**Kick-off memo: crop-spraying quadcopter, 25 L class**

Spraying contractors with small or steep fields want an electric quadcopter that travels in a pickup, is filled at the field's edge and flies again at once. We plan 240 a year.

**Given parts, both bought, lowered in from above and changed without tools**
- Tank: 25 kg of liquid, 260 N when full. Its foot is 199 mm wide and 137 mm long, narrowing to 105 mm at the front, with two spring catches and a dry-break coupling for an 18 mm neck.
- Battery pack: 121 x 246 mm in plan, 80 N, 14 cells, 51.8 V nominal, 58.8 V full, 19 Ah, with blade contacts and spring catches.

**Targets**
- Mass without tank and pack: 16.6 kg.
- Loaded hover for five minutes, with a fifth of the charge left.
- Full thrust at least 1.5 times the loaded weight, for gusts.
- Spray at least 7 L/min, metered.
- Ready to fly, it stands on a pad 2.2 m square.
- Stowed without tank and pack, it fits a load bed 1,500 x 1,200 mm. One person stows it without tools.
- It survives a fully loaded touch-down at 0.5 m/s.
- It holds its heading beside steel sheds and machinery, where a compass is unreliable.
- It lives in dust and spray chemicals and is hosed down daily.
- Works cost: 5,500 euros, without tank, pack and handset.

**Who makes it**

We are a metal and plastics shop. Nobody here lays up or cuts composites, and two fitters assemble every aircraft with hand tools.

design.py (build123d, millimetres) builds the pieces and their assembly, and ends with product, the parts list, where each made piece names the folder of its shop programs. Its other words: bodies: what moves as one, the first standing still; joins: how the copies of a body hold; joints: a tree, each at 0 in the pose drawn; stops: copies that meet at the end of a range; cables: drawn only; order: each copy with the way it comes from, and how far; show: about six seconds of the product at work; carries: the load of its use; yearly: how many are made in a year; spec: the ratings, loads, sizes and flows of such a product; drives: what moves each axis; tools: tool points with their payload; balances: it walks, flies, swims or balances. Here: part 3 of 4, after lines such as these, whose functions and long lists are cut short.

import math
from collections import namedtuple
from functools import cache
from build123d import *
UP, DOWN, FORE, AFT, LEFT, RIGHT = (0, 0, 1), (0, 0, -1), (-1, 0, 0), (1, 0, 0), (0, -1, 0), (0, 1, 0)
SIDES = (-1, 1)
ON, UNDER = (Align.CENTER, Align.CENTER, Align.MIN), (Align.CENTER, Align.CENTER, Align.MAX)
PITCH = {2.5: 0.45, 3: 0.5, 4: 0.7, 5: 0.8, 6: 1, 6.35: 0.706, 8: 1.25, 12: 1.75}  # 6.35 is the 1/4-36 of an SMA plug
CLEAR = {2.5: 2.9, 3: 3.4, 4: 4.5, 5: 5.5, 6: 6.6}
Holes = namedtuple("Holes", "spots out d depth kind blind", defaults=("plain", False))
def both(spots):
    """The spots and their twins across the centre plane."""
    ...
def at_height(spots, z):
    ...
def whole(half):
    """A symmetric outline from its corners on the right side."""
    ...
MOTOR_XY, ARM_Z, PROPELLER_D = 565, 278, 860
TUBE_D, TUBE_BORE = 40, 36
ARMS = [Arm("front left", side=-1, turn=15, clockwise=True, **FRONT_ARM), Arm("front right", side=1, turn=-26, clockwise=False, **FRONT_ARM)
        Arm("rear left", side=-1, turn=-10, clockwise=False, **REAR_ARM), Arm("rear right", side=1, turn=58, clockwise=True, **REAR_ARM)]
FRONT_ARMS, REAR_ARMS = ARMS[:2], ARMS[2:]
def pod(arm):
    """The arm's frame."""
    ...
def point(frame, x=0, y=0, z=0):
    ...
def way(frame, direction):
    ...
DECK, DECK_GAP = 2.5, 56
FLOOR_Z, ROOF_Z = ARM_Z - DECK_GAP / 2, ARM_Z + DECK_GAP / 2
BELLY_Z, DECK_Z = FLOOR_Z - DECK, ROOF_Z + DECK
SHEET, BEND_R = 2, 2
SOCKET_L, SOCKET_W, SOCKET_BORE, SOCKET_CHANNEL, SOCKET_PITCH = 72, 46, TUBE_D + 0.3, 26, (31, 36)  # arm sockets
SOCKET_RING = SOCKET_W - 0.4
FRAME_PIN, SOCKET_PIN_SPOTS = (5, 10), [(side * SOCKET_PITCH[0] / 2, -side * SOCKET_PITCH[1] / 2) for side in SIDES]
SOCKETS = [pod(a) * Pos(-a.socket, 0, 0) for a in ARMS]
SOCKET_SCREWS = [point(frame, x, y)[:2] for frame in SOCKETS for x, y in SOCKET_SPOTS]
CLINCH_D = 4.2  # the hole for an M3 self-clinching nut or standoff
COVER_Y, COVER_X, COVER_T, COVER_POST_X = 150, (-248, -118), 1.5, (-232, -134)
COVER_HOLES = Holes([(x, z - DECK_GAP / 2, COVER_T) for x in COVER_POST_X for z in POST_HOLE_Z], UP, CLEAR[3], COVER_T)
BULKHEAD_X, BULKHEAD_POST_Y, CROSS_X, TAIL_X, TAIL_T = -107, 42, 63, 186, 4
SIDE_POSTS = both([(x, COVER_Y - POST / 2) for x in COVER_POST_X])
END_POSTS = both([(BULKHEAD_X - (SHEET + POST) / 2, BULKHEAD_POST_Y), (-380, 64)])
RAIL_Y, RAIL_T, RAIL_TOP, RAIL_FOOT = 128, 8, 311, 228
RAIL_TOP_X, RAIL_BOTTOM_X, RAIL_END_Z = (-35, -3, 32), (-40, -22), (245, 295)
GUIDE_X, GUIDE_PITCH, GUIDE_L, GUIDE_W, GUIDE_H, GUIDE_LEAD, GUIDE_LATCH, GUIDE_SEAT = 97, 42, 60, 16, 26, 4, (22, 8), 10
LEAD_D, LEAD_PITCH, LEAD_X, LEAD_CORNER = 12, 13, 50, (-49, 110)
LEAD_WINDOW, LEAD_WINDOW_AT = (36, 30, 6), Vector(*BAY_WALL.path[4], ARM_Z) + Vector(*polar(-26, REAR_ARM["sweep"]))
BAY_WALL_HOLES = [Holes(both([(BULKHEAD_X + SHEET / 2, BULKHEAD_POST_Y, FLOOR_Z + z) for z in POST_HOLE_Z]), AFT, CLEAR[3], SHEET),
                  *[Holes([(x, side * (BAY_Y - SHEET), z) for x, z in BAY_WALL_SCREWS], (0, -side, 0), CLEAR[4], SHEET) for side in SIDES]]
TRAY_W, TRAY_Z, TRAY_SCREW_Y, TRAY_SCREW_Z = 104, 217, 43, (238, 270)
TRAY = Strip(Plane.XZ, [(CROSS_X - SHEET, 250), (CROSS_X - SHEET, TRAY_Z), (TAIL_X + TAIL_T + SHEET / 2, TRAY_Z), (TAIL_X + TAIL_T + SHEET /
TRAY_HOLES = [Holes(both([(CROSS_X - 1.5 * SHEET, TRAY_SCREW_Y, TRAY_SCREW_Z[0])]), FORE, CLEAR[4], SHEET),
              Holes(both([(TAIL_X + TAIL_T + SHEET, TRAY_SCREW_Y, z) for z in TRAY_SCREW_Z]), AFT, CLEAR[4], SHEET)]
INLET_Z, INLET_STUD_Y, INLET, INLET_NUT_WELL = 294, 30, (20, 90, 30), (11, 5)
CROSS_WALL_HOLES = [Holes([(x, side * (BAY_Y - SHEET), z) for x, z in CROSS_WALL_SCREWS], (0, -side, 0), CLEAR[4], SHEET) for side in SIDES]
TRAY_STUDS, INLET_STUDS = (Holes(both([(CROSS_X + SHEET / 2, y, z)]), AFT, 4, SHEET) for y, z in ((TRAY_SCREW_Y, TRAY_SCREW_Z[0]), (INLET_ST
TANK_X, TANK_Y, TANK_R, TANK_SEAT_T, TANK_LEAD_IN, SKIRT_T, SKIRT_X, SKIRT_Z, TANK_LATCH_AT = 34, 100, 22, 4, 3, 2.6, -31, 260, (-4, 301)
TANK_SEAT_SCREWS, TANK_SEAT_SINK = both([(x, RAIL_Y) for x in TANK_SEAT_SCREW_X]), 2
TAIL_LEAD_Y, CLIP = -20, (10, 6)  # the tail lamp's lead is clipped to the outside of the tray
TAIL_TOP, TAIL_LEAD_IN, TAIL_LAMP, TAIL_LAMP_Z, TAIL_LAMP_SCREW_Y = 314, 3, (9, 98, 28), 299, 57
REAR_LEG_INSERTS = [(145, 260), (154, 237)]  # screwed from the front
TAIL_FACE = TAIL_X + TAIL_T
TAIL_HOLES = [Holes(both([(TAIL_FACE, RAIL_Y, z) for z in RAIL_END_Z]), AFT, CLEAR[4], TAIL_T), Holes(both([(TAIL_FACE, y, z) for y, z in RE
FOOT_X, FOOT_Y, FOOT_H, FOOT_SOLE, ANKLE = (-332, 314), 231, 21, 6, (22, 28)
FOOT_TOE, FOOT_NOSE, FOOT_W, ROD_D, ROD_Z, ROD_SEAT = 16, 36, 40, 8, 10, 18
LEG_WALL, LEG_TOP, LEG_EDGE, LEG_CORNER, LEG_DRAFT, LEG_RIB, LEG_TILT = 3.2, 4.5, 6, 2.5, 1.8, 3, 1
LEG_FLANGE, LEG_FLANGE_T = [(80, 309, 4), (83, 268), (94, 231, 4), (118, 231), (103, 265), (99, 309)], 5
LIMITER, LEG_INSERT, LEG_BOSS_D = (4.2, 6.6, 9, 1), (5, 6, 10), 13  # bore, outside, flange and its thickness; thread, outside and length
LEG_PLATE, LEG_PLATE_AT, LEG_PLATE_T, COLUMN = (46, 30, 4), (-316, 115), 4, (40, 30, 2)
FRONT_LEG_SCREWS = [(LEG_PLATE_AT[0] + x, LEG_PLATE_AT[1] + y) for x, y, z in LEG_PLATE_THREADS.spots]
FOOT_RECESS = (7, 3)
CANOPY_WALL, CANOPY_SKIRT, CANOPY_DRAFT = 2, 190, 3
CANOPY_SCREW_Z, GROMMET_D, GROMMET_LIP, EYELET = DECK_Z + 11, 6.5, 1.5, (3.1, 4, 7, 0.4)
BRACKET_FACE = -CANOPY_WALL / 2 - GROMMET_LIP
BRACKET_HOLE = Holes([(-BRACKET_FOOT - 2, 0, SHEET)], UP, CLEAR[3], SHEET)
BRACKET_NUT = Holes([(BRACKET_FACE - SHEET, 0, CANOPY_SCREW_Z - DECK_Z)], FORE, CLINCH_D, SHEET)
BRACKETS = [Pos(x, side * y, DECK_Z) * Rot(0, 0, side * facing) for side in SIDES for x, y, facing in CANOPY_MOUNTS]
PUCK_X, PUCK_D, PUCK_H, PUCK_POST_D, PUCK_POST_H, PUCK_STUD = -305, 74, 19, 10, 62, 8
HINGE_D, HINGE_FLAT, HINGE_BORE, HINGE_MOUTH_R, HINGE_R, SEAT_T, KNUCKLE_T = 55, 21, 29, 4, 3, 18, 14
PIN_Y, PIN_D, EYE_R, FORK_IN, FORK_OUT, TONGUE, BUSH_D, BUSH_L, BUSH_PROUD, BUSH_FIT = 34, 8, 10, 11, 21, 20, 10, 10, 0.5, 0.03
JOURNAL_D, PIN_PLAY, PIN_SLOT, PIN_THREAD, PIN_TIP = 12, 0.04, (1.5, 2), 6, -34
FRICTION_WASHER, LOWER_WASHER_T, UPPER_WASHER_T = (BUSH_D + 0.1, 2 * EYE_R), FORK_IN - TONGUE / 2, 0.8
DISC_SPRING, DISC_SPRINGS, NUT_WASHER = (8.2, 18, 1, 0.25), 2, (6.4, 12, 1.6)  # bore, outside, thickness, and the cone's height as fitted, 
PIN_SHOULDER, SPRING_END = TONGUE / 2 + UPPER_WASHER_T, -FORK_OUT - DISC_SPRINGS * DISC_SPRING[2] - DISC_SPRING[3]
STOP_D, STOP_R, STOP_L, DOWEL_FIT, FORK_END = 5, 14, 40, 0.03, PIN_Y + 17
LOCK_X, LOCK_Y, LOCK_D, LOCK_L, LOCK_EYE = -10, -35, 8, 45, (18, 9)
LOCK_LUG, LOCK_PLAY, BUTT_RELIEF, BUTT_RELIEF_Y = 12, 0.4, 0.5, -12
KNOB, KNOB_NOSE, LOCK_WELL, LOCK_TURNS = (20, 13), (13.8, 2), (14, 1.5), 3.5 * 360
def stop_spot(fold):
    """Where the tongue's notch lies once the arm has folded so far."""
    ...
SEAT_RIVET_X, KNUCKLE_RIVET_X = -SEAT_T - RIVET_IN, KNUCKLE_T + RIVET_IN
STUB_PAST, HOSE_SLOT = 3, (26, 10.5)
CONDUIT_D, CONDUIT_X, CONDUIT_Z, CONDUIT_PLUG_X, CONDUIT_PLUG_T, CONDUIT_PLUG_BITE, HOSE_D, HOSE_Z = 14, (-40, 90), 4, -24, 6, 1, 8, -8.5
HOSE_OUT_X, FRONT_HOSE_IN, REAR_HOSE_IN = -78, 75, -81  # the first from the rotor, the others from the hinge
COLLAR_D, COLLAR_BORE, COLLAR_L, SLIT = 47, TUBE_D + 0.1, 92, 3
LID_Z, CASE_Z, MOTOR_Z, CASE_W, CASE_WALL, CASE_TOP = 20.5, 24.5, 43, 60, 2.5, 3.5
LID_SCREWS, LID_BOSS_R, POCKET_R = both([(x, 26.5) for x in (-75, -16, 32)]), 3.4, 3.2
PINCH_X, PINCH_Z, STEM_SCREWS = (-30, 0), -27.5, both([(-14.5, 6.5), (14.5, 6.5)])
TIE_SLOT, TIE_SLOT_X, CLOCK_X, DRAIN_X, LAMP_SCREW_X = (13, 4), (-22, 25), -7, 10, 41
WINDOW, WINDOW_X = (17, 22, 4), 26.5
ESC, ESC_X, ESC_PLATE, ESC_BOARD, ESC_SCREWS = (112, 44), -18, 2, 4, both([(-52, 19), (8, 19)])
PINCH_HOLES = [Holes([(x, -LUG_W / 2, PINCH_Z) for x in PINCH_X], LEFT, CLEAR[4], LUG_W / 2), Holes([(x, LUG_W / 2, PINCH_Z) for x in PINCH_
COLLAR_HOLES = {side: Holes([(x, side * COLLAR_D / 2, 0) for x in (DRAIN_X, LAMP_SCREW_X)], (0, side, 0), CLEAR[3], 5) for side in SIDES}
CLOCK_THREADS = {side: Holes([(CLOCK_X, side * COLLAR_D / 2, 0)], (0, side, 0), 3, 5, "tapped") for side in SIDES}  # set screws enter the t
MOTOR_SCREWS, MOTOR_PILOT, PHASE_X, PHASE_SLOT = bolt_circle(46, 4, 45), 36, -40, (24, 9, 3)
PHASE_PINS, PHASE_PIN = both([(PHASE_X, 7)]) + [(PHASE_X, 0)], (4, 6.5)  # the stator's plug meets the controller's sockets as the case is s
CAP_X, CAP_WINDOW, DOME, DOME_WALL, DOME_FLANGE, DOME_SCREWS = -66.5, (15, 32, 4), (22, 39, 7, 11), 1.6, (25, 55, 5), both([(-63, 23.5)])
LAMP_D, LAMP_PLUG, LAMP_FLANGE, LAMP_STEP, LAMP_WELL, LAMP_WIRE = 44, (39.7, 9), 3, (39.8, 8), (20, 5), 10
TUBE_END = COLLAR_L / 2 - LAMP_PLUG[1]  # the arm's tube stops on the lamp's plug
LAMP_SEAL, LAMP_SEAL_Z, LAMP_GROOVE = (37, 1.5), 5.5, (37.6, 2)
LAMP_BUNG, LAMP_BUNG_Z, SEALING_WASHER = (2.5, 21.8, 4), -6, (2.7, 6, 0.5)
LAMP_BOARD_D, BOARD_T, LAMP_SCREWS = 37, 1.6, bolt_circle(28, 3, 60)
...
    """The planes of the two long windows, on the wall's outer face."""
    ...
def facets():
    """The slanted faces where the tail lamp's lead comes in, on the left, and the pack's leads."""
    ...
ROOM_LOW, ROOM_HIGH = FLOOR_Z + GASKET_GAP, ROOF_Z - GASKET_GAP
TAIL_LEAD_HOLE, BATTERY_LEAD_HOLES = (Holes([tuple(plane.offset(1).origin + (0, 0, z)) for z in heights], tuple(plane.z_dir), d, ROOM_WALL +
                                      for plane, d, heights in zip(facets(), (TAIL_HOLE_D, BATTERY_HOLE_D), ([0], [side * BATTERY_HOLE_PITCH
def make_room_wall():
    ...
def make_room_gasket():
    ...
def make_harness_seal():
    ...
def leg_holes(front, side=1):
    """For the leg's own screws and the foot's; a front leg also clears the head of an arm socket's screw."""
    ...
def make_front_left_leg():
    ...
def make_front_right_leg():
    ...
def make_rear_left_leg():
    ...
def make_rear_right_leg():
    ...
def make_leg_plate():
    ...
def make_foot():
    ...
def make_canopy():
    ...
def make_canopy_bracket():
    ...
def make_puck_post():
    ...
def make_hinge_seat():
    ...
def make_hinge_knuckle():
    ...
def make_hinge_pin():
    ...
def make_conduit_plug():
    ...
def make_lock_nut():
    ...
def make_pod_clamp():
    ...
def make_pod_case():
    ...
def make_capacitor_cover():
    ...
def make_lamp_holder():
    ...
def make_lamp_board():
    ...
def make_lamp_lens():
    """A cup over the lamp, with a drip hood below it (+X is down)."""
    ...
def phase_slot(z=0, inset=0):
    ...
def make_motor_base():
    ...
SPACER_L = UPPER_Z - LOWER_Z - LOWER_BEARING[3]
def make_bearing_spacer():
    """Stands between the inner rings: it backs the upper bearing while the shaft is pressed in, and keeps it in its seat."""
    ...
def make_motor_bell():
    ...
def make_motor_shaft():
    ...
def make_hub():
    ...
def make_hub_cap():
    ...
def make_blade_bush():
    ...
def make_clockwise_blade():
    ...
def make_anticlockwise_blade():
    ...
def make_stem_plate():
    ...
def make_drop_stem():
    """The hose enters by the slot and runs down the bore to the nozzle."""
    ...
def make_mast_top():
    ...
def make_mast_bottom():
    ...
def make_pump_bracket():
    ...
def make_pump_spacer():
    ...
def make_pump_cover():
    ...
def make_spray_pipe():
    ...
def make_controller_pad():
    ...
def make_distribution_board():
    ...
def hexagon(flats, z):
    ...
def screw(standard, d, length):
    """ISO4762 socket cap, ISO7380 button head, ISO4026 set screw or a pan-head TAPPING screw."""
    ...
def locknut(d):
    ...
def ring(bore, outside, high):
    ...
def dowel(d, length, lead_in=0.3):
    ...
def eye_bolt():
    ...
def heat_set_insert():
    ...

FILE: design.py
def spring_pin():
    d, length = FRAME_PIN
    with BuildPart() as pin:
        add(dowel(d, length))
        Hole(d / 2 - 1)
    return pin.part


def disc_spring():
    bore, outside, thick, cone = DISC_SPRING
    with BuildPart() as spring:
        revolve(lathe([(outside, 0), (bore, -cone), (bore, -cone - thick), (outside, -thick)]))
    return spring.part


def bearing_rings(sizes):
    bore, race, outside, width = sizes
    return ring(bore, race, width), ring(race + 0.1, outside, width)


def aerial_jack():
    """Threaded barrel, hexagon and the ferrule on its coax."""
    with BuildPart() as jack:
        rod((0, 0, SMA_OUT), DOWN, SMA_D, SMA_OUT + SMA_SEAT)
        extrude(hexagon(SMA_FLATS, -SMA_SEAT), -2)
        rod((0, 0, 0), DOWN, 4, SMA_IN)
        rod((0, 0, SMA_OUT), DOWN, 4.6, 2, Mode.SUBTRACT)
    return jack.part


def jack_nut():
    with BuildPart() as nut:
        extrude(hexagon(SMA_FLATS, 0), -SMA_NUT_T)
        Hole(SMA_D / 2)
    return nut.part


def stud(d, length):
    with BuildPart() as part:
        Cylinder(d / 2, length, align=ON)
        chamfer(part.edges().sort_by(Axis.Z)[-1], 0.12 * d)
    return part.part


def lead_clip():
    """A self-adhesive saddle for a lead along X."""
    size, high = CLIP
    with BuildPart() as clip:
        extrude(rounded((size, size, 2)), 1)
        block((0, 0, 0), (size / 2, high, high))
        rod((-size, 0, high / 2), AFT, LAMP_LEAD_D, 2 * size, Mode.SUBTRACT)
    return clip.part


def clinch_nut():
    with BuildPart() as nut:
        revolve(lathe([(3, -0.9), (CLINCH_D, -0.9), (CLINCH_D, 0), (6.3, 0), (6.3, 1.5), (3, 1.5)]))
    return nut.part


def flanged_sleeve(sizes, grip):
    """Carries a screw's force past rubber or nylon."""
    bore, outside, flange, lip = sizes
    with BuildPart() as part:
        revolve(lathe([(bore, -grip), (outside, -grip), (outside, 0), (flange, 0), (flange, lip), (bore, lip)]))
    return part.part


def circlip(bore, outside, thick, gap):
    with BuildPart() as clip:
        add(ring(bore, outside, thick))
        block((outside / 2, 0, 0), (outside, gap, thick), Mode.SUBTRACT)
    return clip.part


def o_ring(bore, cord):
    with BuildPart() as seal:
        Torus((bore + cord) / 2, cord / 2)
    return seal.part


def grommet(bore, hole, wall, bite=0):
    """A sealing one is so much larger than its hole."""
    face, flange = wall / 2 + GROMMET_LIP, hole + 2 * GROMMET_LIP
    with BuildPart() as part:
        revolve(lathe([(d, side * z) for side in SIDES for d, z in [(bore, face), (flange, face), (flange, wall / 2), (hole + bite, wall / 2)][::-side]]))
    return part.part


def window_grommet(window, grip):
    """Lines a window, with a lip on each side of the wall."""
    length, width, radius = window
    grown = lambda by, z=0: rounded((length + 2 * by, width + 2 * by, radius + by), plane=level(z))
    with BuildPart() as part:
        extrude(grown(0), grip / 2, both=True)
        for side in SIDES:
            extrude(grown(1, side * grip / 2), side)
        extrude(grown(-1), grip + 1, both=True, mode=Mode.SUBTRACT)
    return part.part


def hose_grommet():
    """An oval grommet, bent as it sits in the underside of a tube."""
    length, width = HOSE_SLOT
    with BuildPart() as part:
        for grow, outside, bore in ((0, TUBE_D, TUBE_BORE), (2, TUBE_D + 2, TUBE_D), (2, TUBE_BORE, TUBE_BORE - 2)):
            with BuildPart():
                extrude(slots((length + grow, width + grow), [(0, 0)]), -TUBE_D)
                rod((-length, 0, 0), AFT, outside, 2 * length, Mode.INTERSECT)
                rod((-length, 0, 0), AFT, bore, 2 * length, Mode.SUBTRACT)
        extrude(slots((length - 2, width - 2), [(0, 0)]), -TUBE_D, mode=Mode.SUBTRACT)
    return part.part


def carbon_tube(start, end, pins, hose_slots):
    """Roll-wrapped tube along X, cut to length and pierced in one jig for the hose and for the screws (x, way, size) that clock it."""
    with BuildPart() as tube:
        rod((start, 0, 0), AFT, TUBE_D, end - start)
        rod((start, 0, 0), AFT, TUBE_BORE, end - start, Mode.SUBTRACT)
        for x, out, d in pins:
            rod((x, 0, 0), out, d + 0.1, TUBE_D, Mode.SUBTRACT)
        if hose_slots:
            extrude(slots(HOSE_SLOT, [(x, 0) for x in hose_slots]), -TUBE_D, mode=Mode.SUBTRACT)
    return tube.part


def arm_tube(arm):
    pins = [(KNUCKLE_RIVET_X, UP, 4), *[(arm.reach + CLOCK_X, out, 3) for out in (LEFT, RIGHT)]]
    with BuildPart() as tube:
        add(carbon_tube(KNUCKLE_T, arm.reach + TUBE_END, pins, [arm.reach + HOSE_OUT_X] + [FRONT_HOSE_IN] * arm.front))
        extrude(rounded((2 * WINDOW[0], *WINDOW[1:]), (arm.reach + WINDOW_X + WINDOW[0] / 2, 0)), TUBE_D, mode=Mode.SUBTRACT)
    return tube.part


def root_tube(arm):
    middle = arm.reach - arm.socket
    return carbon_tube(middle - SOCKET_L / 2 - STUB_PAST, -SEAT_T, [(SEAT_RIVET_X, UP, 4), (middle, UP, 4)], [REAR_HOSE_IN] * (not arm.front))


def skid_rod():
    with BuildPart() as part:
        rod((FOOT_X[0] + ROD_SEAT, 0, 0), AFT, ROD_D, FOOT_X[1] - FOOT_X[0] - 2 * ROD_SEAT)
    return part.part


def stator():
    """Laminated core with a coil on each of its teeth, and the phase plug potted on below them."""
    low, stack = STATOR_Z[0], STATOR_Z[1] - STATOR_Z[0]
    with BuildPart() as part:
        with BuildSketch(level(low)):
            Circle(STATOR_D / 2)
            Circle(STATOR_D / 2 - 1.5, mode=Mode.SUBTRACT)
            with PolarLocations(STATOR_D / 2, SLOTS, 180 / SLOTS):
                Rectangle(5, 2, mode=Mode.SUBTRACT)
            Circle(STATOR_BORE / 2 + 4)
            with PolarLocations(40.5, SLOTS):
                Rectangle(12.5, 3)
            Circle(STATOR_BORE / 2, mode=Mode.SUBTRACT)
        extrude(amount=stack)
        with Locations((0, 0, low + stack / 2)), PolarLocations(40.5, SLOTS):
            Box(10, 5.6, stack + 7)
        foot = CASE_Z + ESC_PLATE + ESC_BOARD + PHASE_PIN[1] - MOTOR_Z
        extrude(phase_slot(foot, 1), low - 3 - foot)
        for x, y in PHASE_PINS:
            rod((x, y, foot), DOWN, PHASE_PIN[0], PHASE_PIN[1] - 0.5)
    return part.part


def magnet_ring():
    with BuildPart() as part:
        with Locations((0, 0, RING_Z[0])):
            add(ring(RING_BORE, MOTOR_D, RING_Z[1] - RING_Z[0]))
        with Locations((0, 0, sum(STATOR_Z) / 2)), PolarLocations((RING_BORE - MAGNET[0]) / 2 + 0.05, MAGNETS):
            Box(*MAGNET)
    return part.part


def speed_controller():
    """Heat plate, potted board with its transistors, two capacitors, floating phase sockets and the harness plug."""
    top, parts = CASE_Z + ESC_PLATE, CASE_Z + ESC_PLATE + ESC_BOARD
    with BuildPart() as esc:
        extrude(rounded((*ESC, 3), (ESC_X, 0), level(CASE_Z)), ESC_PLATE)
        block((ESC_X, 0, top), (ESC[0] - 4, 30, ESC_BOARD))
        with Locations((-12, 0, parts)), GridLocations(13, 13, 3, 2):
            Box(10, 10, 2.3, align=ON)
        extrude(phase_slot(parts), PHASE_PIN[1])
        with Locations(*at_height(PHASE_PINS, parts + PHASE_PIN[1])):
            CounterSinkHole(PHASE_PIN[0] / 2, PHASE_PIN[0] / 2 + 1, PHASE_PIN[1], 90)
        block((WINDOW_X, 0, CASE_Z - 3), (WINDOW[0] - 3, WINDOW[1] - 4, 3))
        for side in SIDES:
            rod((CAP_X, side * 7.5, parts), UP, 12.5, 20)
        drill(Holes(at_height(ESC_SCREWS, top), UP, CLEAR[3], ESC_PLATE))
    return esc.part


def nozzle_branches():
    return [Pos(0, 0, FORK_Z) * Rot(180 + side * NOZZLE_SPLAY, 0, 0) for side in SIDES]


def nozzle_body():
    """Stem socket with a hose barb, anti-drip valve with a fluted cap toward -X, swivel and two outlets."""
    with BuildPart() as body:
        revolve(lathe([(0, FORK_Z - 4), (16, FORK_Z - 4), (20, BALL_Z - 10), (20, BALL_Z + 12), (15, BALL_Z + 14), (15, VALVE_Z - 14), (22, VALVE_Z - 11), (22, NOZZLE_TOP), (STEM_D + 0.1, NOZZLE_TOP), (STEM_D + 0.1, STEM_END), (0, STEM_END)]))
        rod((0, 0, STEM_END), UP, 6, 9)
        rod((8.1, 0, STEM_GROOVE_Z), AFT, 9, 5)
        rod((0, 0, VALVE_Z), FORE, 20, 14)
        rod((-14, 0, VALVE_Z), FORE, 29, 13)
        with Locations(Plane((-14, 0, VALVE_Z), z_dir=FORE)), PolarLocations(14.5, 10):
            Cylinder(1.6, 12, align=ON)
        for z in (STEM_END - 4, VALVE_Z - 4):
            block((10, 0, z), (8, 6, 3))
        rod((-27, 0, VALVE_Z), FORE, 17, 12)
        rod((-11, 0, BALL_Z), AFT, 28, 22)
        rod((0, -18, BALL_Z), RIGHT, 15, 36)
        for branch in nozzle_branches():
            rod(branch.position, way(branch, UP), 17, NOZZLE_REACH + 8)
        for branch in nozzle_branches():
            rod(branch.position, way(branch, UP), WATERWAY, NOZZLE_REACH + 8, Mode.SUBTRACT)
        rod((0, 0, FORK_Z - 1), UP, WATERWAY + 0.5, STEM_END + 10 - FORK_Z, Mode.SUBTRACT)
        rod((7, 0, STEM_GROOVE_Z), AFT, 4, 7, Mode.SUBTRACT)
    return body.part


def nozzle_cap():
    """Quarter-turn cap with two wings."""
    start = NOZZLE_REACH - 2
    with BuildPart() as cap:
        revolve(lathe([(17, start), (26, start), (26, start + 13), (19, start + 17), (9, start + 17), (9, start + 12), (17, start + 12)]))
        with Locations((0, 0, start)), GridLocations(1, 28, 1, 2):
            Box(5, 6, 11, align=ON)
    return cap.part


def nozzle_tip():
    seat = NOZZLE_REACH + 8
    with BuildPart() as tip:
        revolve(lathe([(WATERWAY, seat), (16, seat), (16, seat + 2), (9, seat + 2), (9, seat + 9), (6, seat + 11), (1.2, seat + 11), (1.2, seat + 8), (WATERWAY, seat + 6)]))
    return tip.part


def hose_union():
    with BuildPart() as union:
        revolve(lathe([(d, side * z) for side in SIDES for d, z in [(8, 18), (13, 18), (13, 16), (10, 16), (10, 15), (14, 15), (14, 5), (11.5, 3)][::-side]]))
    return union.part


def aerial(profile):
    """An aerial with an SMA plug in its foot."""
    with BuildPart() as part:
        revolve(lathe([(0, SMA_OUT), (SMA_D, SMA_OUT), (SMA_D, 0), *profile, (0, profile[-1][1])]))
    return part.part


def puck():
    with BuildPart() as part:
        revolve(lathe([(6, 0), (PUCK_D - 4, 0), (PUCK_D, 3), (PUCK_D, 9, 4), (PUCK_D - 22, PUCK_H, 12), (0, PUCK_H), (0, PUCK_STUD + 2), (6, PUCK_STUD + 2)]))
    return part.part

def pump():
    """Rubber foot, valve head, crankcase and the motor's stator."""
    x = PUMP_WEB + PUMP_AXIS
    with BuildPart() as part:
        block((PUMP_WEB + PUMP_FOOT / 2, 0, PUMP_SCREW_Z[1] - 7), (PUMP_FOOT, 76, PUMP_SCREW_Z[2] - PUMP_SCREW_Z[1] + 14))
        extrude(rounded((PUMP_D - 4, PUMP_D, 12), (x - 2, 0), level(PUMP_Z)), 28)
        extrude(rounded((PUMP_D, PUMP_D, 16), (x, 0), level(PUMP_Z + 28)), PUMP_BELL[0] - PUMP_Z - 29)
        with Locations((x, 0, PUMP_Z + 29)), GridLocations(1, 12, 1, 3):
            Box(PUMP_D + 3, 2, 36, align=ON)
        rod((x, 0, PUMP_BELL[0] - 1), UP, 38, 26)
        rod((x, 0, PUMP_INLET_Z), RIGHT, SUCTION_PORT[0], PUMP_PORT_Y)
        rod((x - 6, 0, PUMP_Z), DOWN, PIPE_D, 13)
        rod((x, 0, PUMP_INLET_Z), RIGHT, 8, PUMP_PORT_Y, Mode.SUBTRACT)
        rod((x, PUMP_PORT_Y, PUMP_INLET_Z), LEFT, SUCTION_D + PORT_PLAY, SUCTION_PORT[1], Mode.SUBTRACT)
        rod((x - 6, 0, PUMP_Z + 8), DOWN, 5, 21, Mode.SUBTRACT)
        drill(Holes(both([(PUMP_WEB + PUMP_FOOT, PUMP_SCREW_Y, z) for z in PUMP_SCREW_Z[1:]]), AFT, CLEAR[4], PUMP_FOOT))
    return part.part


def pump_rotor():
    low, high = PUMP_BELL
    with BuildPart() as part:
        revolve(lathe([(38.2, low), (48, low), (48, high - 3), (42, high), (0, high), (0, low + 25), (38.2, low + 25)]))
    return part.part


def push_fit_port(floor, out, depth):
    rod(floor, out, PIPE_D - COLLET_BITE, depth, Mode.SUBTRACT)
    rod(floor, out, PIPE_D + PORT_PLAY, depth - COLLET_L, Mode.SUBTRACT)


def flow_meter():
    """Turbine meter, fed from above, with an outlet to each side."""
    length, width, high = METER
    inlet = PUMP_WEB + PUMP_AXIS - 6
    with BuildPart() as meter:
        extrude(outline([(PUMP_WEB, METER_Z), (PUMP_WEB + length - 16, METER_Z, 4), (PUMP_WEB + length, METER_Z + 14, 4), (PUMP_WEB + length, METER_Z + high), (PUMP_WEB, METER_Z + high)], Plane.XZ), width / 2, both=True)
        block((PUMP_WEB + 1.5, 0, PUMP_SCREW_Z[0] - 6), (3, 76, 12))
        for z in (METER_Z + 17, METER_Z + 26):
            block((PUMP_WEB + length, 0, z), (3, width, 2))
        push_fit_port((inlet, 0, METER_Z + high - PIPE_GRIP), UP, PIPE_GRIP)
        rod((inlet, 0, METER_Z + high), DOWN, 5, METER_Z + high - PIPE_Z + 2, Mode.SUBTRACT)
        rod((PIPE_X, 0, PIPE_Z), AFT, 5, inlet - PIPE_X + 3, Mode.SUBTRACT)
        rod((PIPE_X, -width / 2, PIPE_Z), RIGHT, 6, width, Mode.SUBTRACT)
        for side in SIDES:
            push_fit_port((PIPE_X, side * PIPE_Y[0], PIPE_Z), (0, side, 0), width / 2 - PIPE_Y[0])
        drill(Holes(both([(PUMP_WEB + 3, PUMP_SCREW_Y, PUMP_SCREW_Z[0])]), AFT, CLEAR[4], 3))
    return meter.part


def elbow():
    """Push-fit elbow: the pipe comes along +Y and the hose leaves upward."""
    rise = ELBOW_TOP - PIPE_Z
    with BuildPart() as part:
        rod((0, -6 - PIPE_GRIP, 0), RIGHT, 14, 6 + PIPE_GRIP)
        revolve(lathe([(0, -14), (9, -14), (15, -7), (15, rise - 5), (19, rise - 4), (19, rise), (0, rise)]))
        push_fit_port((0, -6, 0), LEFT, PIPE_GRIP)
        rod((0, 0, 0), LEFT, 5, 6, Mode.SUBTRACT)
        rod((0, 0, -3), UP, 6, rise + 3, Mode.SUBTRACT)
        rod((0, 0, rise), DOWN, PIPE_D + PORT_PLAY, PIPE_GRIP, Mode.SUBTRACT)
    return part.part


def suction_filter():
    """Dry-break coupling for the tank above, strainer bowl below, an outlet to each side."""
    with BuildPart() as part:
        extrude(rounded((30, 54, 8)), -12)
        revolve(lathe([(0, -56), (20, -56), (28, -48), (28, -32), (32, -32), (32, -12), (COUPLING_D, -12), (COUPLING_D, 18), (COUPLING_D - 3, 21), (0, 21)]))
        rod((0, -FILTER_PORT_Y, FILTER_PORT_Z - BELLY_Z), RIGHT, SUCTION_PORT[0], 2 * FILTER_PORT_Y)
        rod((0, -FILTER_PORT_Y, FILTER_PORT_Z - BELLY_Z), RIGHT, 8, 2 * FILTER_PORT_Y, Mode.SUBTRACT)
        drill(*[Holes([(0, side * FILTER_PORT_Y, FILTER_PORT_Z - BELLY_Z)], (0, side, 0), SUCTION_D + PORT_PLAY, SUCTION_PORT[1]) for side in SIDES])
        rod((0, 0, -46), UP, 11, 67, Mode.SUBTRACT)
        drill(Holes(both([(0, FILTER_SCREW_Y, 0)]), UP, 4, 10))
    return part.part


def battery_inlet():
    """Spark-proof blade connector: six power blades and a row of signal pins, facing up."""
    length, width, high = INLET
    with BuildPart() as part:
        extrude(rounded((length, width, 3), (-length / 2, 0), level(-high / 2)), high)
        with Locations(*both([(-length / 2, y, high / 2) for y in (23, 29, 35)])):
            Box(12, 2, 11, align=ON)
        block((-length / 2, 0, high / 2), (9, 32, 9))
        drill(*[Holes(both([(-length, INLET_STUD_Y, 0)]), FORE, *size) for size in (INLET_NUT_WELL, (CLEAR[4], length))])
    return part.part


def tail_lamp():
    with BuildPart() as lamp:
        extrude(rounded((*TAIL_LAMP[1:], 3), plane=Plane.YZ), TAIL_LAMP[0])
        fillet(lamp.edges().group_by(Axis.X)[-1], 2)
        extrude(slots((2 * TAIL_LAMP_SCREW_Y + 8, 8), [(0, 0)], Plane.YZ), 2)
        drill(Holes(both([(2, TAIL_LAMP_SCREW_Y, 0)]), AFT, CLEAR[3], 2))
    return lamp.part


def cased_unit(size):
    """A boxed electronic unit with a row of sockets at its back."""
    length, width, high = size
    with BuildPart() as unit:
        extrude(rounded((length, width, 3)), high)
        chamfer(unit.edges().group_by(Axis.Z)[-1], 1.5)
        with Locations((length / 2, 0, high - 5)), GridLocations(1, 11, 1, int(width // 12)):
            Box(4, 8, 3, mode=Mode.SUBTRACT)
    return unit.part


def keyed(size, z=0, inset=0):
    """The outline of a plug, with two corners cut so that it fits one way only."""
    x, y, cut = size[0] / 2 - inset, size[1] / 2 - inset, size[1] / 4
    return outline(whole([(-x, y), (x - cut, y), (x, y - cut)]), level(z))


def socket(size):
    with BuildPart() as part:
        extrude(keyed(size), size[2])
        extrude(keyed(size, size[2], 0.8), -size[2] / 2, mode=Mode.SUBTRACT)
    return part.part


def plug(size, grip):
    with BuildPart() as part:
        extrude(keyed(size, size[2]), grip)
        extrude(keyed(size, size[2], 0.78), -size[2] / 2)
    return part.part


def battery_terminal():
    with BuildPart() as part:
        Box(*TERMINAL, align=ON)
        chamfer(part.edges().filter_by(Axis.Y).group_by(Axis.Z)[-1], 3)
    return part.part


# ======== Places

def hinge(arm):
    return pod(arm) * Pos(-arm.reach, 0, 0)


def handed(arm):
    """The frame of the hinge's two halves."""
    return hinge(arm) * Rot(90 + 90 * arm.side, 0, 0)


def pivot(arm):
    return hinge(arm) * Pos(0, -arm.side * PIN_Y, 0)


def lock(arm):
    return handed(arm) * Pos(LOCK_X, LOCK_Y, 0) * Rot(0, 90, 0)


def motor(arm):
    return pod(arm) * Pos(0, 0, MOTOR_Z)


def rotor(arm):
    return motor(arm) * Rot(0, 0, arm.turn - arm.side * arm.sweep)


def propeller(arm):
    return rotor(arm) * Pos(0, 0, BELL_TOP)


def blade_roots(arm):
    return [propeller(arm) * Rot(0, 0, turn) * Pos(PIVOT_X, 0, ROOT_Z) for turn in (0, 180)]


def lamp(arm):
    return pod(arm) * Pos(COLLAR_L / 2, 0, 0) * Rot(0, 90, 0)


def nozzle(arm):
    return Pos(pod(arm).position) * Rot(0, 0, 180 * arm.front)


def mast(arm):
    return pod(arm) * Pos(MAST_X, 0, 0)


def union(arm):
    return pod(arm) * Pos(UNION_AT) * Rot(0, -UNION_LEAN, 0)


def facing(spots, out):
    return [Location(Plane(spot, z_dir=out)) for spot in spots]


def mouths(holes):
    return facing(holes.spots, holes.out)


def copies(piece, frames, places=(Location(),)):
    """A copy at each of the places in each of the frames."""
    return [frame * place * piece for frame in frames for place in places]


def lifted(*heights):
    return [Pos(0, 0, z) for z in heights]


PODS, HINGES, MOTORS, ROTORS, PROPELLERS, LAMPS, NOZZLES, UNIONS = ([frame(a) for a in ARMS] for frame in (pod, hinge, motor, rotor, propeller, lamp, nozzle, union))
MASTS, ROOTS = [mast(a) for a in REAR_ARMS], [root for a in ARMS for root in blade_roots(a)]
HOSE_SLOTS = [frame for a in ARMS for frame in (hinge(a) * Pos(FRONT_HOSE_IN if a.front else REAR_HOSE_IN, 0, 0), pod(a) * Pos(HOSE_OUT_X, 0, 0))]
HINGE_HALVES, HINGE_PIVOTS, LOCKS = ([frame(a) for a in ARMS] for frame in (handed, pivot, lock))
COVERS = [Location(Plane((0, side * COVER_Y, ARM_Z), x_dir=AFT, z_dir=(0, side, 0))) for side in SIDES]
PUMP_COVERS = [Location(Plane((PUMP_X, side * (PUMP_SCREW_Y + SPACER_D / 2), PUMP_COVER_Z), x_dir=(-side, 0, 0), z_dir=(0, side, 0))) for side in SIDES]
GUIDES = [Pos(GUIDE_X, side * RAIL_Y, RAIL_TOP) * Rot(0, 0, 90 - 90 * side) for side in SIDES]
FEET = [Pos(x, side * FOOT_Y, 0) * Rot(0, 0, turn) for side in SIDES for x, turn in zip(FOOT_X, (0, 180))]
LEG_PLATES = [Pos(LEG_PLATE_AT[0], side * LEG_PLATE_AT[1], BELLY_Z - LEG_TOP - LEG_PLATE_T / 2) * Rot(90 - 90 * side, 0, 0) for side in SIDES]
LEG_EYES = [at for side in SIDES for at in mouths(leg_holes(False, side)[0])]
PIPES = [Location(Plane(point(p, PIPE_X, side * PIPE_Y[0], PIPE_Z), z_dir=way(p, (0, side, 0)))) for p in PUMPS for side in SIDES]
ELBOWS = [Pos(point(p, PIPE_X)[0], side * (PIPE_Y[1] + 6), PIPE_Z) * Rot(0, 0, 90 - 90 * side) for p in PUMPS for side in SIDES]
CANOPY_EYES = [Pos(0, 0, CANOPY_SCREW_Z - DECK_Z) * Rot(0, 90, 0)]
MAST_ENDS = [Pos(0, 0, MAST_TOP[-1][0]), Pos(0, 0, MAST_BOTTOM[-1][0]) * Rot(180, 0, 0)]
# Down the tray's back, under its floor, and up its front.
TAIL_LEAD_BACK, TAIL_LEAD_LOW, TAIL_LEAD_FRONT = TRAY.path[2][0] + (SHEET + CLIP[1]) / 2, TRAY_Z - (SHEET + CLIP[1]) / 2, TRAY.path[0][0] - (SHEET + CLIP[1]) / 2
LEAD_CLIPS = [Location(Plane((x, TAIL_LEAD_Y, z), along, out).offset(-CLIP[1] / 2))
              for x, z, along, out in ((TAIL_LEAD_BACK, 254, UP, AFT), (160, TAIL_LEAD_LOW, AFT, DOWN), (92, TAIL_LEAD_LOW, AFT, DOWN), (TAIL_LEAD_FRONT, 238, UP, FORE))]


def on_board(spots):
    return [Pos(x, y, BOARD_TOP) for x, y in spots]


if __name__ == "__main__":
    lower_inner, lower_outer = bearing_rings(LOWER_BEARING)
    upper_inner, upper_outer = bearing_rings(UPPER_BEARING)
    assembly = Compound(children=[
        Location() * make_bottom_deck(),  # Bottom deck-1
        Location() * make_top_deck(),  # Top deck-1
        *copies(make_rail(), [Pos(0, side * RAIL_Y, 0) for side in SIDES]),  # Rail
        *copies(make_deck_post(), [Pos(x, y, FLOOR_Z) for x, y in SIDE_POSTS] + [Pos(x, y, FLOOR_Z) * Rot(0, 0, 90) for x, y in END_POSTS]),  # Deck post
        *copies(make_arm_socket(), SOCKETS),  # Arm socket
        *copies(spring_pin(), facing(BOTTOM_DECK_PINS.spots, UP) + facing(TOP_DECK_PINS.spots, DOWN)),  # Frame pin
        Location() * make_room_wall(),  # Room wall-1
        *copies(make_room_gasket(), lifted(ROOM_LOW - GASKET_T, ROOM_HIGH)),  # Room gasket
        *copies(make_harness_seal(), [Location(plane) for plane in harness_windows()]),  # Harness seal
        *copies(grommet(LEAD_D, BATTERY_HOLE_D, ROOM_WALL, GROMMET_BITE), mouths(BATTERY_LEAD_HOLES), lifted(-1 - ROOM_WALL / 2)),  # Battery lead grommet
        *copies(dowel(*ROOM_VENT[1:], 0.1), facing([(ROOM_FRONT - ROOM_WALL / 2, 0, ARM_Z)], FORE)),  # Room vent
        Location() * make_hatch_cover(),  # Hatch cover-1
        Pos(BOARD_X, 0, HATCH_Z - GASKET_T) * make_hatch_gasket(),  # Hatch gasket-1
        *copies(ring(3, CLINCH_D, HATCH_Z - ROOF_Z), facing(HATCH_STANDOFFS.spots, UP)),  # Hatch standoff
        *copies(screw("ISO7380", 3, 6), facing(at_height(HATCH_SCREWS, HATCH_Z + SHEET), UP)),  # Hatch screw
        *copies(clinch_nut(), mouths(TOP_DECK_NUTS)),  # Deck nut
        Location() * make_tank_seat(),  # Tank seat-1
        *copies(screw("ISO7380", 3, 12), facing(at_height(TANK_SEAT_SCREWS, DECK_Z + TANK_SEAT_T - TANK_SEAT_SINK), UP)),  # Tank seat screw
        *copies(make_side_cover(), COVERS),  # Side cover
        Location() * make_bay_wall(),  # Bay wall-1
        Location() * make_cross_wall(),  # Cross wall-1
        Location() * make_battery_tray(),  # Battery tray-1
        Location() * make_tail_plate(),  # Tail plate-1
        *copies(make_battery_guide(), GUIDES),  # Battery guide
        *copies(screw("ISO7380", 4, 10), facing(at_height(SOCKET_SCREWS, BELLY_Z), DOWN) + facing(at_height(SOCKET_SCREWS, DECK_Z), UP)),  # Socket screw
        *copies(screw("ISO7380", 4, 10), facing(at_height(DECK_SCREWS, BELLY_Z), DOWN) + facing(at_height(DECK_SCREWS, DECK_Z), UP)),  # Post screw
        *copies(screw("ISO7380", 4, 12), facing(both([(x, RAIL_Y, BELLY_Z) for x in RAIL_BOTTOM_X]), DOWN) + facing(both([(x, RAIL_Y, DECK_Z) for x in RAIL_TOP_X]), UP) + mouths(TAIL_HOLES[0])),  # Rail screw
        *copies(screw("ISO7380", 4, 8), [at for holes in BAY_WALL_HOLES[1:] + CROSS_WALL_HOLES for at in mouths(holes)]),  # Wall screw
        *copies(screw("ISO7380", 3, 8), mouths(BAY_WALL_HOLES[0])),  # Bulkhead screw
        *copies(screw("ISO7380", 3, 8), COVERS, mouths(COVER_HOLES)),  # Cover screw
        *copies(screw("ISO7380", 4, 6), mouths(TRAY_HOLES[1])),  # Tray screw
        *copies(stud(4, 12), facing(TRAY_STUDS.spots, FORE)),  # Tray stud
        *copies(locknut(4), mouths(TRAY_HOLES[0])),  # Tray nut
        *copies(screw("ISO4762", 4, 20), GUIDES, [Pos(side * GUIDE_PITCH / 2, 0, GUIDE_SEAT) for side in SIDES]),  # Guide screw

        Location() * make_front_left_leg(),  # Front left leg-1
        Location() * make_front_right_leg(),  # Front right leg-1
        Location() * make_rear_left_leg(),  # Rear left leg-1
        Location() * make_rear_right_leg(),  # Rear right leg-1
        *copies(make_leg_plate(), LEG_PLATES),  # Leg plate
        *copies(make_leg_column(), [Pos(x, y, FLOOR_Z) for x, y in both([LEG_PLATE_AT])]),  # Leg column
        *copies(screw("ISO4762", 4, 70), facing(at_height(both(FRONT_LEG_SCREWS), DECK_Z), UP)),  # Front leg bolt
        *copies(flanged_sleeve(LIMITER, LEG_FLANGE_T), LEG_EYES),  # Leg sleeve
        *copies(screw("ISO7380", 4, 10), LEG_EYES, lifted(LIMITER[3])),  # Rear leg screw
        *copies(heat_set_insert(), facing(both([(TAIL_FACE, y, z) for y, z in REAR_LEG_INSERTS]), FORE)),  # Leg insert
        *copies(screw("ISO7380", 5, 12), facing(both([(TAIL_X, y, z) for y, z in REAR_LEG_INSERTS]), FORE)),  # Rear leg bolt
        *copies(make_foot(), FEET),  # Foot
        *copies(screw("TAPPING", 2.9, 9.5), FEET, facing([(0, 0, FOOT_RECESS[1])], DOWN)),  # Foot screw
        *copies(skid_rod(), [Pos(0, side * FOOT_Y, ROD_Z) for side in SIDES]),  # Skid rod

        Location() * make_canopy(),  # Canopy-1
        *copies(make_canopy_bracket(), BRACKETS),  # Canopy bracket
        *copies(screw("ISO7380", 3, 6), BRACKETS, mouths(BRACKET_HOLE)),  # Bracket screw
        *copies(clinch_nut(), BRACKETS, mouths(BRACKET_NUT)),  # Bracket nut
        *copies(grommet(EYELET[1], GROMMET_D, CANOPY_WALL), BRACKETS, CANOPY_EYES),  # Canopy grommet
        *copies(flanged_sleeve(EYELET, -2 * BRACKET_FACE), BRACKETS, [CANOPY_EYES[0] * Pos(0, 0, -BRACKET_FACE)]),  # Canopy eyelet
        *copies(screw("ISO7380", 3, 10), BRACKETS, [CANOPY_EYES[0] * Pos(0, 0, EYELET[3] - BRACKET_FACE)]),  # Canopy screw
        Pos(PUCK_X, 0, DECK_Z) * make_puck_post(),  # Puck post-1
        *copies(screw("ISO7380", 4, 12), facing([(PUCK_X, 0, ROOF_Z)], DOWN)),  # Puck screw
        Pos(PUCK_X, 0, DECK_Z + PUCK_POST_H) * puck(),  # Satellite puck-1

        *copies(root_tube(FRONT_ARMS[0]), HINGES[:2]),  # Front root tube
        *copies(root_tube(REAR_ARMS[0]), HINGES[2:]),  # Rear root tube
        *copies(arm_tube(FRONT_ARMS[0]), HINGES[:2]),  # Front arm tube
        *copies(arm_tube(REAR_ARMS[0]), HINGES[2:]),  # Rear arm tube
        *copies(screw("ISO7380", 4, 6), SOCKETS, [Pos(0, 0, SOCKET_RING / 2)]),  # Socket clocking screw
        *copies(make_hinge_seat(), HINGE_HALVES),  # Hinge seat
        *copies(make_hinge_knuckle(), HINGE_HALVES),  # Hinge knuckle
        *copies(screw("ISO7380", 4, 6), HINGES, [Pos(SEAT_RIVET_X, 0, TUBE_D / 2)]),  # Root tube screw
        *copies(screw("ISO7380", 4, 6), HINGES, [Pos(KNUCKLE_RIVET_X, 0, TUBE_D / 2)]),  # Arm tube screw
        *copies(ring(PIN_D, BUSH_D + BUSH_FIT, BUSH_L), HINGE_PIVOTS, lifted(TONGUE / 2 + BUSH_PROUD - BUSH_L, -TONGUE / 2 - BUSH_PROUD)),  # Hinge bush
        *copies(ring(PIN_D, JOURNAL_D + BUSH_FIT, FORK_OUT - FORK_IN), HINGE_PIVOTS, lifted(-FORK_OUT)),  # Cheek bush
        *copies(ring(*FRICTION_WASHER, LOWER_WASHER_T), HINGE_PIVOTS, lifted(-FORK_IN)),  # Lower friction washer
        *copies(ring(*FRICTION_WASHER, UPPER_WASHER_T), HINGE_PIVOTS, lifted(TONGUE / 2)),  # Upper friction washer
        *copies(make_hinge_pin(), HINGE_PIVOTS),  # Hinge pin
        *copies(disc_spring(), HINGE_PIVOTS, lifted(*[-FORK_OUT - k * DISC_SPRING[2] for k in range(DISC_SPRINGS)])),  # Disc spring
        *copies(ring(*NUT_WASHER), HINGE_PIVOTS, lifted(SPRING_END - NUT_WASHER[2])),  # Hinge washer
        *copies(locknut(PIN_THREAD), HINGE_PIVOTS, facing([(0, 0, SPRING_END - NUT_WASHER[2])], DOWN)),  # Hinge nut
        *copies(dowel(STOP_D, STOP_L), [handed(a) * Pos(*stop_spot(a.fold), -STOP_L / 2) for a in ARMS]),  # Stop pin
        *copies(dowel(LOCK_D, 2 * LOCK_LUG), HINGE_HALVES, [Pos(LOCK_X, LOCK_Y, -LOCK_LUG)]),  # Lock pin
        *copies(eye_bolt(), LOCKS),  # Lock screw
        *copies(make_lock_nut(), LOCKS, lifted(KNUCKLE_T - LOCK_WELL[1] - LOCK_X)),  # Lock nut
        *copies(make_conduit_plug(), HINGES, [Pos(CONDUIT_PLUG_X, 0, 0) * Rot(0, 90, 0)]),  # Conduit plug
        *copies(hose_grommet(), HOSE_SLOTS),  # Hose grommet

        *copies(make_pod_clamp(), PODS),  # Pod clamp
        *copies(screw("ISO4762", 4, 20), PODS, mouths(PINCH_HOLES[0])),  # Pinch screw
        *copies(screw("ISO4026", 3, 6), PODS, [mouths(CLOCK_THREADS[side])[0] for side in SIDES]),  # Pod clocking screw
        *copies(make_pod_case(), PODS),  # Pod case
        *copies(screw("ISO4762", 3, 12), PODS, facing(at_height(LID_SCREWS, LID_Z), DOWN)),  # Lid screw
        *copies(speed_controller(), PODS),  # Speed controller
        *copies(screw("ISO7380", 3, 6), PODS, facing(at_height(ESC_SCREWS, CASE_Z + ESC_PLATE), UP)),  # Controller screw
        *copies(make_capacitor_cover(), MOTORS),  # Capacitor cover
        *copies(screw("ISO7380", 2.5, 5), MOTORS, facing(at_height(DOME_SCREWS, DOME_WALL), UP)),  # Dome screw
        *copies(make_lamp_holder(), LAMPS),  # Lamp holder
        *copies(o_ring(*LAMP_SEAL), LAMPS, lifted(LAMP_SEAL_Z)),  # Lamp seal
        *copies(make_lamp_board(), LAMPS, lifted(LAMP_STEP[1])),  # Lamp board
        *copies(make_lamp_lens(), LAMPS),  # Lamp lens
        *copies(screw("ISO7380", 2.5, 16), LAMPS, facing(at_height(LAMP_SCREWS, LENS_TOP + SEALING_WASHER[2]), UP)),  # Lens screw
        *copies(ring(*SEALING_WASHER), LAMPS, facing(at_height(LAMP_SCREWS, LENS_TOP), UP)),  # Lens washer
        *copies(ring(*LAMP_BUNG), LAMPS, lifted(LAMP_BUNG_Z)),  # Lamp bung
        *copies(screw("ISO7380", 3, 8), PODS, [mouths(COLLAR_HOLES[side])[-1] for side in SIDES]),  # Lamp screw

        *copies(make_motor_base(), MOTORS),  # Motor base
        *copies(screw("ISO7380", 4, 12), MOTORS, facing(at_height(MOTOR_SCREWS, -CASE_TOP), DOWN)),  # Motor screw
        *copies(window_grommet(PHASE_SLOT, CASE_TOP + BASE_T), MOTORS, [Pos(PHASE_X, 0, (BASE_T - CASE_TOP) / 2) * Rot(0, 0, 90)]),  # Phase grommet
        *copies(stator(), MOTORS),  # Stator
        *copies(lower_outer, MOTORS, lifted(LOWER_Z)),  # Lower bearing outer
        *copies(lower_inner, ROTORS, lifted(LOWER_Z)),  # Lower bearing inner
        *copies(upper_outer, MOTORS, lifted(UPPER_Z)),  # Upper bearing outer
        *copies(upper_inner, ROTORS, lifted(UPPER_Z)),  # Upper bearing inner
        *copies(make_bearing_spacer(), ROTORS, lifted(UPPER_Z - SPACER_L)),  # Bearing spacer
        *copies(circlip(24.6, CIRCLIP_GROOVE[0], CIRCLIP_T, 4), MOTORS, lifted(LOWER_Z - CIRCLIP_T)),  # Circlip
        *copies(make_motor_shaft(), ROTORS),  # Motor shaft
        *copies(make_motor_bell(), ROTORS),  # Motor bell
        *copies(magnet_ring(), ROTORS),  # Magnet ring
        *copies(circlip(SHAFT_GROOVE[0], 14.9, SHAFT_CLIP_T, 1), ROTORS, lifted(LOWER_Z - SHAFT_CLIP_T)),  # Shaft clip
        *copies(make_hub(), PROPELLERS),  # Hub
        *copies(make_hub_cap(), PROPELLERS, lifted(HUB_TOP)),  # Hub cap
        *copies(screw("ISO7380", 4, 35), PROPELLERS, facing(at_height(HUB_SCREWS, HUB_TOP + HUB_CAP_T), UP)),  # Hub screw
        *copies(make_clockwise_blade(), [root for a in ARMS if a.clockwise for root in blade_roots(a)]),  # Clockwise blade
        *copies(make_anticlockwise_blade(), [root for a in ARMS if not a.clockwise for root in blade_roots(a)]),  # Anticlockwise blade
        *copies(make_blade_bush(), ROOTS, lifted(HUB_T - BUSH_SEAT - ROOT_Z)),  # Blade bush
        *copies(ring(*THRUST_WASHER), ROOTS, lifted(-ROOT_T / 2 - THRUST_WASHER[2], ROOT_T / 2)),  # Thrust washer
        *copies(ring(*ROOT_SLEEVE), ROOTS, lifted(-ROOT_T / 2)),  # Blade sleeve
        *copies(screw("ISO7380", 6, 30), PROPELLERS, facing(at_height(PIVOTS, HUB_TOP + HUB_CAP_T), UP)),  # Blade bolt
        *copies(locknut(6), PROPELLERS, [Pos(x, y, NUT_SLOT[1]) * Rot(180, 0, 0) for x, y in PIVOTS]),  # Blade nut

        *copies(make_stem_plate(), PODS),  # Stem plate
        *copies(make_drop_stem(), PODS),  # Drop stem
        *copies(screw("ISO4762", 3, 16), PODS, facing(at_height(STEM_SCREWS, STEM_Z - STEM_SEAT), DOWN)),  # Stem screw
        *copies(nozzle_body(), NOZZLES),  # Nozzle body
        *copies(screw("ISO4026", 4, 6), NOZZLES, facing([(STEM_D / 2 - 0.75 + 6, 0, STEM_GROOVE_Z)], AFT)),  # Nozzle set screw
        *copies(nozzle_tip(), NOZZLES, nozzle_branches()),  # Nozzle tip
        *copies(nozzle_cap(), NOZZLES, nozzle_branches()),  # Nozzle cap
        *copies(hose_union(), UNIONS),  # Hose union

        *copies(make_mast_top(), MASTS),  # Mast top
        *copies(make_mast_bottom(), MASTS),  # Mast bottom

        *copies(screw("TAPPING", 2.9, 16), MASTS, facing(both([(0, MAST_SCREW_Y, MAST_BOTTOM[0][0] - MAST_SEAT)]), DOWN)),  # Mast screw
        *copies(aerial_jack(), MASTS, MAST_ENDS),  # Aerial jack
        *copies(jack_nut(), MASTS, MAST_ENDS),  # Jack nut
        *copies(aerial([(27, 0), (26, 48, 2)]), MASTS, MAST_ENDS[:1]),  # Positioning aerial
        *copies(aerial([(10, 0), (10, 16), (8.5, 20), (6.5, 121, 3)]), MASTS, MAST_ENDS[1:]),  # Radio aerial

        *copies(make_pump_bracket(), PUMPS),  # Pump bracket
        *copies(screw("ISO7380", 4, 12), facing(at_height(HANGER_SCREWS, FLOOR_Z), UP)),  # Hanger screw
        *copies(locknut(4), facing(at_height(HANGER_SCREWS, BELLY_Z - SHEET), DOWN)),  # Hanger nut
        *copies(make_pump_spacer(), [Pos(spot) * Rot(0, 90, 0) for spot in both([(PUMP_X, PUMP_SCREW_Y, z) for z in PUMP_SCREW_Z])]),  # Pump spacer
        *copies(make_pump_cover(), PUMP_COVERS),  # Pump cover
        *copies(screw("ISO7380", 3, 10), PUMP_COVERS, mouths(PUMP_COVER_HOLES)),  # Pump cover screw
        *copies(pump(), PUMPS),  # Pump
        *copies(pump_rotor(), PUMPS, [Pos(PUMP_WEB + PUMP_AXIS, 0, 0)]),  # Pump rotor
        *copies(screw("ISO4762", 4, 16), PUMPS, facing(both([(PUMP_WEB + PUMP_FOOT, PUMP_SCREW_Y, z) for z in PUMP_SCREW_Z[1:]]), AFT)),  # Pump screw
        *copies(flow_meter(), PUMPS),  # Flow meter
        *copies(screw("ISO7380", 4, 12), PUMPS, facing(both([(PUMP_WEB + 3, PUMP_SCREW_Y, PUMP_SCREW_Z[0])]), AFT)),  # Meter screw
        *copies(make_spray_pipe(), PIPES),  # Spray pipe
        *copies(elbow(), ELBOWS),  # Elbow
        Pos(FILTER_X, 0, BELLY_Z) * suction_filter(),  # Suction filter-1
        *copies(screw("ISO7380", 4, 12), facing(both([(FILTER_X, FILTER_SCREW_Y, FLOOR_Z)]), UP)),  # Filter screw

        *copies(ring(3, CLINCH_D, STANDOFF_H), [Pos(x, y, BELLY_Z) for x, y in BOARD_SCREWS]),  # Standoff
        Pos(BOARD_X, 0, BOARD_Z) * make_distribution_board(),  # Distribution board-1
        *copies(screw("ISO7380", 3, 8), on_board(BOARD_SCREWS)),  # Board screw
        *copies(battery_terminal(), on_board(BATTERY_TERMINALS)),  # Battery terminal
        *copies(socket(XT120), on_board(MOTOR_SOCKETS)),  # Motor socket
        *copies(plug(XT120, PLUG_GRIP), on_board(MOTOR_SOCKETS)),  # Motor plug
        *copies(socket(XT30), on_board(PUMP_SOCKETS)),  # Pump socket
        *copies(plug(XT30, 6), on_board(PUMP_SOCKETS)),  # Pump plug
        *copies(socket(JST), on_board(CONTROL_SOCKETS)),  # Signal socket
        *copies(plug(JST, 4), on_board(CONTROL_SOCKETS)),  # Signal plug
        Pos(CONTROLLER_X, 0, FLOOR_Z) * make_controller_pad(),  # Controller pad-1
        Pos(CONTROLLER_X, 0, FLOOR_Z + PAD_T) * cased_unit(CONTROLLER),  # Flight controller-1
        Pos(CONTROLLER_X, 0, CONTROLLER_TOP) * cased_unit(RECEIVER),  # Receiver-1
        Pos(CROSS_X - SHEET / 2, 0, INLET_Z) * battery_inlet(),  # Battery inlet-1
        *copies(stud(4, 25), facing(INLET_STUDS.spots, FORE)),  # Inlet stud
        *copies(locknut(4), facing(both([(CROSS_X - SHEET / 2 - INLET[0] + INLET_NUT_WELL[1], INLET_STUD_Y, INLET_Z)]), FORE)),  # Inlet nut
        Pos(TAIL_FACE, 0, TAIL_LAMP_Z) * tail_lamp(),  # Tail lamp-1
        *copies(screw("ISO7380", 3, 6), facing(both([(TAIL_FACE + 2, TAIL_LAMP_SCREW_Y, TAIL_LAMP_Z)]), AFT)),  # Tail lamp screw
        *copies(grommet(LEAD_HOLE_D - 3, LEAD_HOLE_D, DECK), facing(at_height(PUMP_LEAD_HOLES + COAX_HOLES, BELLY_Z + DECK / 2), UP)),  # Lead grommet
        Pos(*PUCK_LEAD_HOLE, ROOF_Z + DECK / 2) * grommet(PUCK_LEAD_D, SMALL_LEAD_HOLE_D, DECK, GROMMET_BITE),  # Puck lead grommet-1
        Location(facets()[0].offset(-ROOM_WALL / 2)) * grommet(LAMP_LEAD_D, TAIL_HOLE_D, ROOM_WALL, GROMMET_BITE),  # Tail lead grommet-1
        *copies(lead_clip(), LEAD_CLIPS),  # Lead clip
        *copies(window_grommet(LEAD_WINDOW, SHEET), [Location(plane) for plane in lead_windows()]),  # Bay wall grommet
    ])


# ======== Product

BLACK, DARK, CARBON, ORANGE = "#26272a anodised aluminium", "#2b2c30 plastic", "#33353b plastic", "#e8661a anodised aluminium"
AL, AL_SHEET, NYLON, STAINLESS = "aluminium 6061-T6", "aluminium 5052-H32", "PA6-GF30", "stainless steel 303"


def made(material, finish, *kinds, **more):
    return {kind: {"folder": kind.lower().replace(" ", "_"), "material": material, "finish": finish, **more} for kind in kinds}


def standard(name, *kinds, finish="stainless steel"):
    return {kind: {"bought": name, "finish": finish} for kind in kinds}


def unit(kind, name, material, finish, grams, **more):
    return {kind: {"bought": name, "material": material, "finish": finish, "grams": grams, **more}}


def thread(male, d, start, end):
    return {"male": male, "d": d, "pitch": PITCH[d], "from": list(start), "to": list(end)}


def named(kind, *numbers):
    return [f"{kind}-{n}" for n in numbers]


def first(kind, count, start=1):
    return named(kind, *range(start, start + count))


def of(arm, kind, count=1):
    """The arm's copies of a piece that every arm has so many of."""
    return first(kind, count, ARMS.index(arm) * count + 1)


def of_pair(arm, kind, count=1):
    """The same for a piece that only a left and a right arm have."""
    return first(kind, count, (arm.side > 0) * count + 1)


def tube_of(arm, kind):
    return of_pair(arm, f"{'Front' if arm.front else 'Rear'} {kind} tube")


def blade_of(arm, k):
    return f"{'Clockwise' if arm.clockwise else 'Anticlockwise'} blade-{2 * (not arm.front) + k}"


def gather(arm, counts):
    return [name for kind, count in counts.items() for name in of(arm, kind, count)]


ON_ARM = {"Hinge knuckle": 1, "Arm tube screw": 1, "Hinge bush": 2, "Lower friction washer": 1, "Upper friction washer": 1, "Pod clocking screw": 2,
          "Lamp bung": 1, "Lens washer": 3, "Pod clamp": 1, "Pinch screw": 2, "Pod case": 1, "Lid screw": 6, "Speed controller": 1, "Controller screw": 4, "Capacitor cover": 1, "Dome screw": 2,
          "Lamp holder": 1, "Lamp seal": 1, "Lamp board": 1, "Lamp lens": 1, "Lens screw": 3, "Lamp screw": 2, "Motor base": 1, "Motor screw": 4, "Phase grommet": 1, "Stator": 1, "Lower bearing outer": 1, "Upper bearing outer": 1, "Circlip": 1,
          "Stem plate": 1, "Drop stem": 1, "Stem screw": 4, "Nozzle body": 1, "Nozzle set screw": 1, "Nozzle tip": 2, "Nozzle cap": 2, "Hose union": 1}
ON_MAST = {"Mast top": 1, "Mast bottom": 1, "Mast screw": 2, "Aerial jack": 2, "Jack nut": 2, "Positioning aerial": 1, "Radio aerial": 1}
ON_ROTOR = {"Lower bearing inner": 1, "Upper bearing inner": 1, "Bearing spacer": 1, "Motor shaft": 1, "Motor bell": 1, "Magnet ring": 1, "Shaft clip": 1, "Hub": 1, "Hub cap": 1, "Hub screw": 4,
            "Blade bush": 2, "Thrust washer": 4, "Blade bolt": 2, "Blade nut": 2}
PUMP_NAMES, FULL_THRUST = ("front pump", "rear pump"), 240
BLADE_SWING, BLADE_STOWED, STOWED_TOE = 90, 86, 8


def arm_bodies(arm):
    mast_pieces = [name for kind, count in ON_MAST.items() for name in of_pair(arm, kind, count)] * (not arm.front)
    return {f"{arm.name} arm": tube_of(arm, "arm") + gather(arm, ON_ARM) + of(arm, "Hose grommet", 2)[not arm.front:] + mast_pieces,
            f"{arm.name} bolt": of(arm, "Lock screw"), f"{arm.name} lock": of(arm, "Lock nut"), f"{arm.name} rotor": gather(arm, ON_ROTOR),
            **{f"{arm.name} blade {k}": [blade_of(arm, k), sleeve] for k, sleeve in enumerate(of(arm, "Blade sleeve", 2), 1)}}


def parked(arm):
    """The rotor's angle at which its hub lies across the arm; the front blades toe out to clear the rear ones."""
    return (arm.side * (arm.sweep + STOWED_TOE * arm.front) + 90 - arm.turn) * (-1 if arm.clockwise else 1) % 360


def stowed(arm):
    """The lock eased and swung aside, and the blades swung along the arm: outward in front and inward behind."""
    swing = -BLADE_STOWED if arm.front else BLADE_STOWED
    return {f"{arm.name} rotor": parked(arm), f"{arm.name} blade 1": swing, f"{arm.name} blade 2": -swing, f"{arm.name} lock": LOCK_TURNS, f"{arm.name} bolt": arm.swing}


def arm_joints(arm):
    """Both arms of a side fold aft, the rear one first. The lock screw holds an arm open, and the hinge's friction keeps it folded."""
    name, behind = arm.name, REAR_ARMS[arm.side > 0]
    before = {**stowed(behind), f"{behind.name} fold": behind.fold, **stowed(arm)} if arm.front else stowed(arm)
    return [{"name": f"{name} fold", "type": "hinge", "on": "frame", "moves": f"{name} arm", "at": point(pivot(arm)), "axis": (0, 0, -arm.side), "range": [0, arm.fold], "after": before,
             "holds_by": of(arm, "Lower friction washer") + of(arm, "Hinge seat")},
            {"name": f"{name} bolt", "type": "hinge", "on": "frame", "moves": f"{name} bolt", "at": point(lock(arm)), "axis": way(handed(arm), DOWN), "range": [0, arm.swing],
             "after": {f"{name} lock": LOCK_TURNS}, "holds_by": "hand"},
            {"name": f"{name} lock", "type": "screw", "on": f"{name} bolt", "moves": f"{name} lock", "at": point(lock(arm)), "axis": way(lock(arm), UP), "pitch": PITCH[LOCK_D], "range": [0, LOCK_TURNS]},
            {"name": f"{name} rotor", "type": "hinge", "on": f"{name} arm", "moves": f"{name} rotor", "at": point(motor(arm), 0, 0, STATOR_Z[0]), "axis": DOWN if arm.clockwise else UP},
            *[{"name": f"{name} blade {k}", "type": "hinge", "on": f"{name} rotor", "moves": f"{name} blade {k}", "at": point(root), "axis": UP, "range": [-BLADE_SWING, BLADE_SWING],
               "holds_by": [of(arm, "Thrust washer", 4)[2 * k - 1], blade_of(arm, k)]} for k, root in enumerate(blade_roots(arm), 1)]]


def arm_joins(arm):
    one = lambda kind: of(arm, kind)[0]
    root, tube = tube_of(arm, "root")[0], tube_of(arm, "arm")[0]
    joins = [[root, one("Hinge seat"), "glue"], [tube, one("Hinge knuckle"), "glue"], [one("Pod clamp"), tube, "clamp"], [one("Stator"), one("Motor base"), "glue"], [one("Magnet ring"), one("Motor bell"), "glue"],
             [one("Motor shaft"), one("Motor bell"), "press"], [one("Circlip"), one("Motor base"), "snap"], [one("Shaft clip"), one("Motor shaft"), "snap"], *[[one(part), one("Hinge seat"), "press"] for part in ("Stop pin", "Lock pin", "Conduit plug")],
             [root, one("Arm socket"), "glue"], [one("Lamp bung"), one("Lamp holder"), "press"], *[[bush, one("Hinge knuckle"), "press"] for bush in of(arm, "Hinge bush", 2)], [one("Cheek bush"), one("Hinge seat"), "press"],
             *[[blade_of(arm, k), sleeve, "overmould"] for k, sleeve in enumerate(of(arm, "Blade sleeve", 2), 1)],
             *[[one(f"{which} bearing {race}"), one(seat), "press"] for which in ("Lower", "Upper") for race, seat in (("outer", "Motor base"), ("inner", "Motor shaft"))]]
    if not arm.front:
        joins += [[half, tube, "clamp"] for half in of_pair(arm, "Mast top") + of_pair(arm, "Mast bottom")]
    return joins
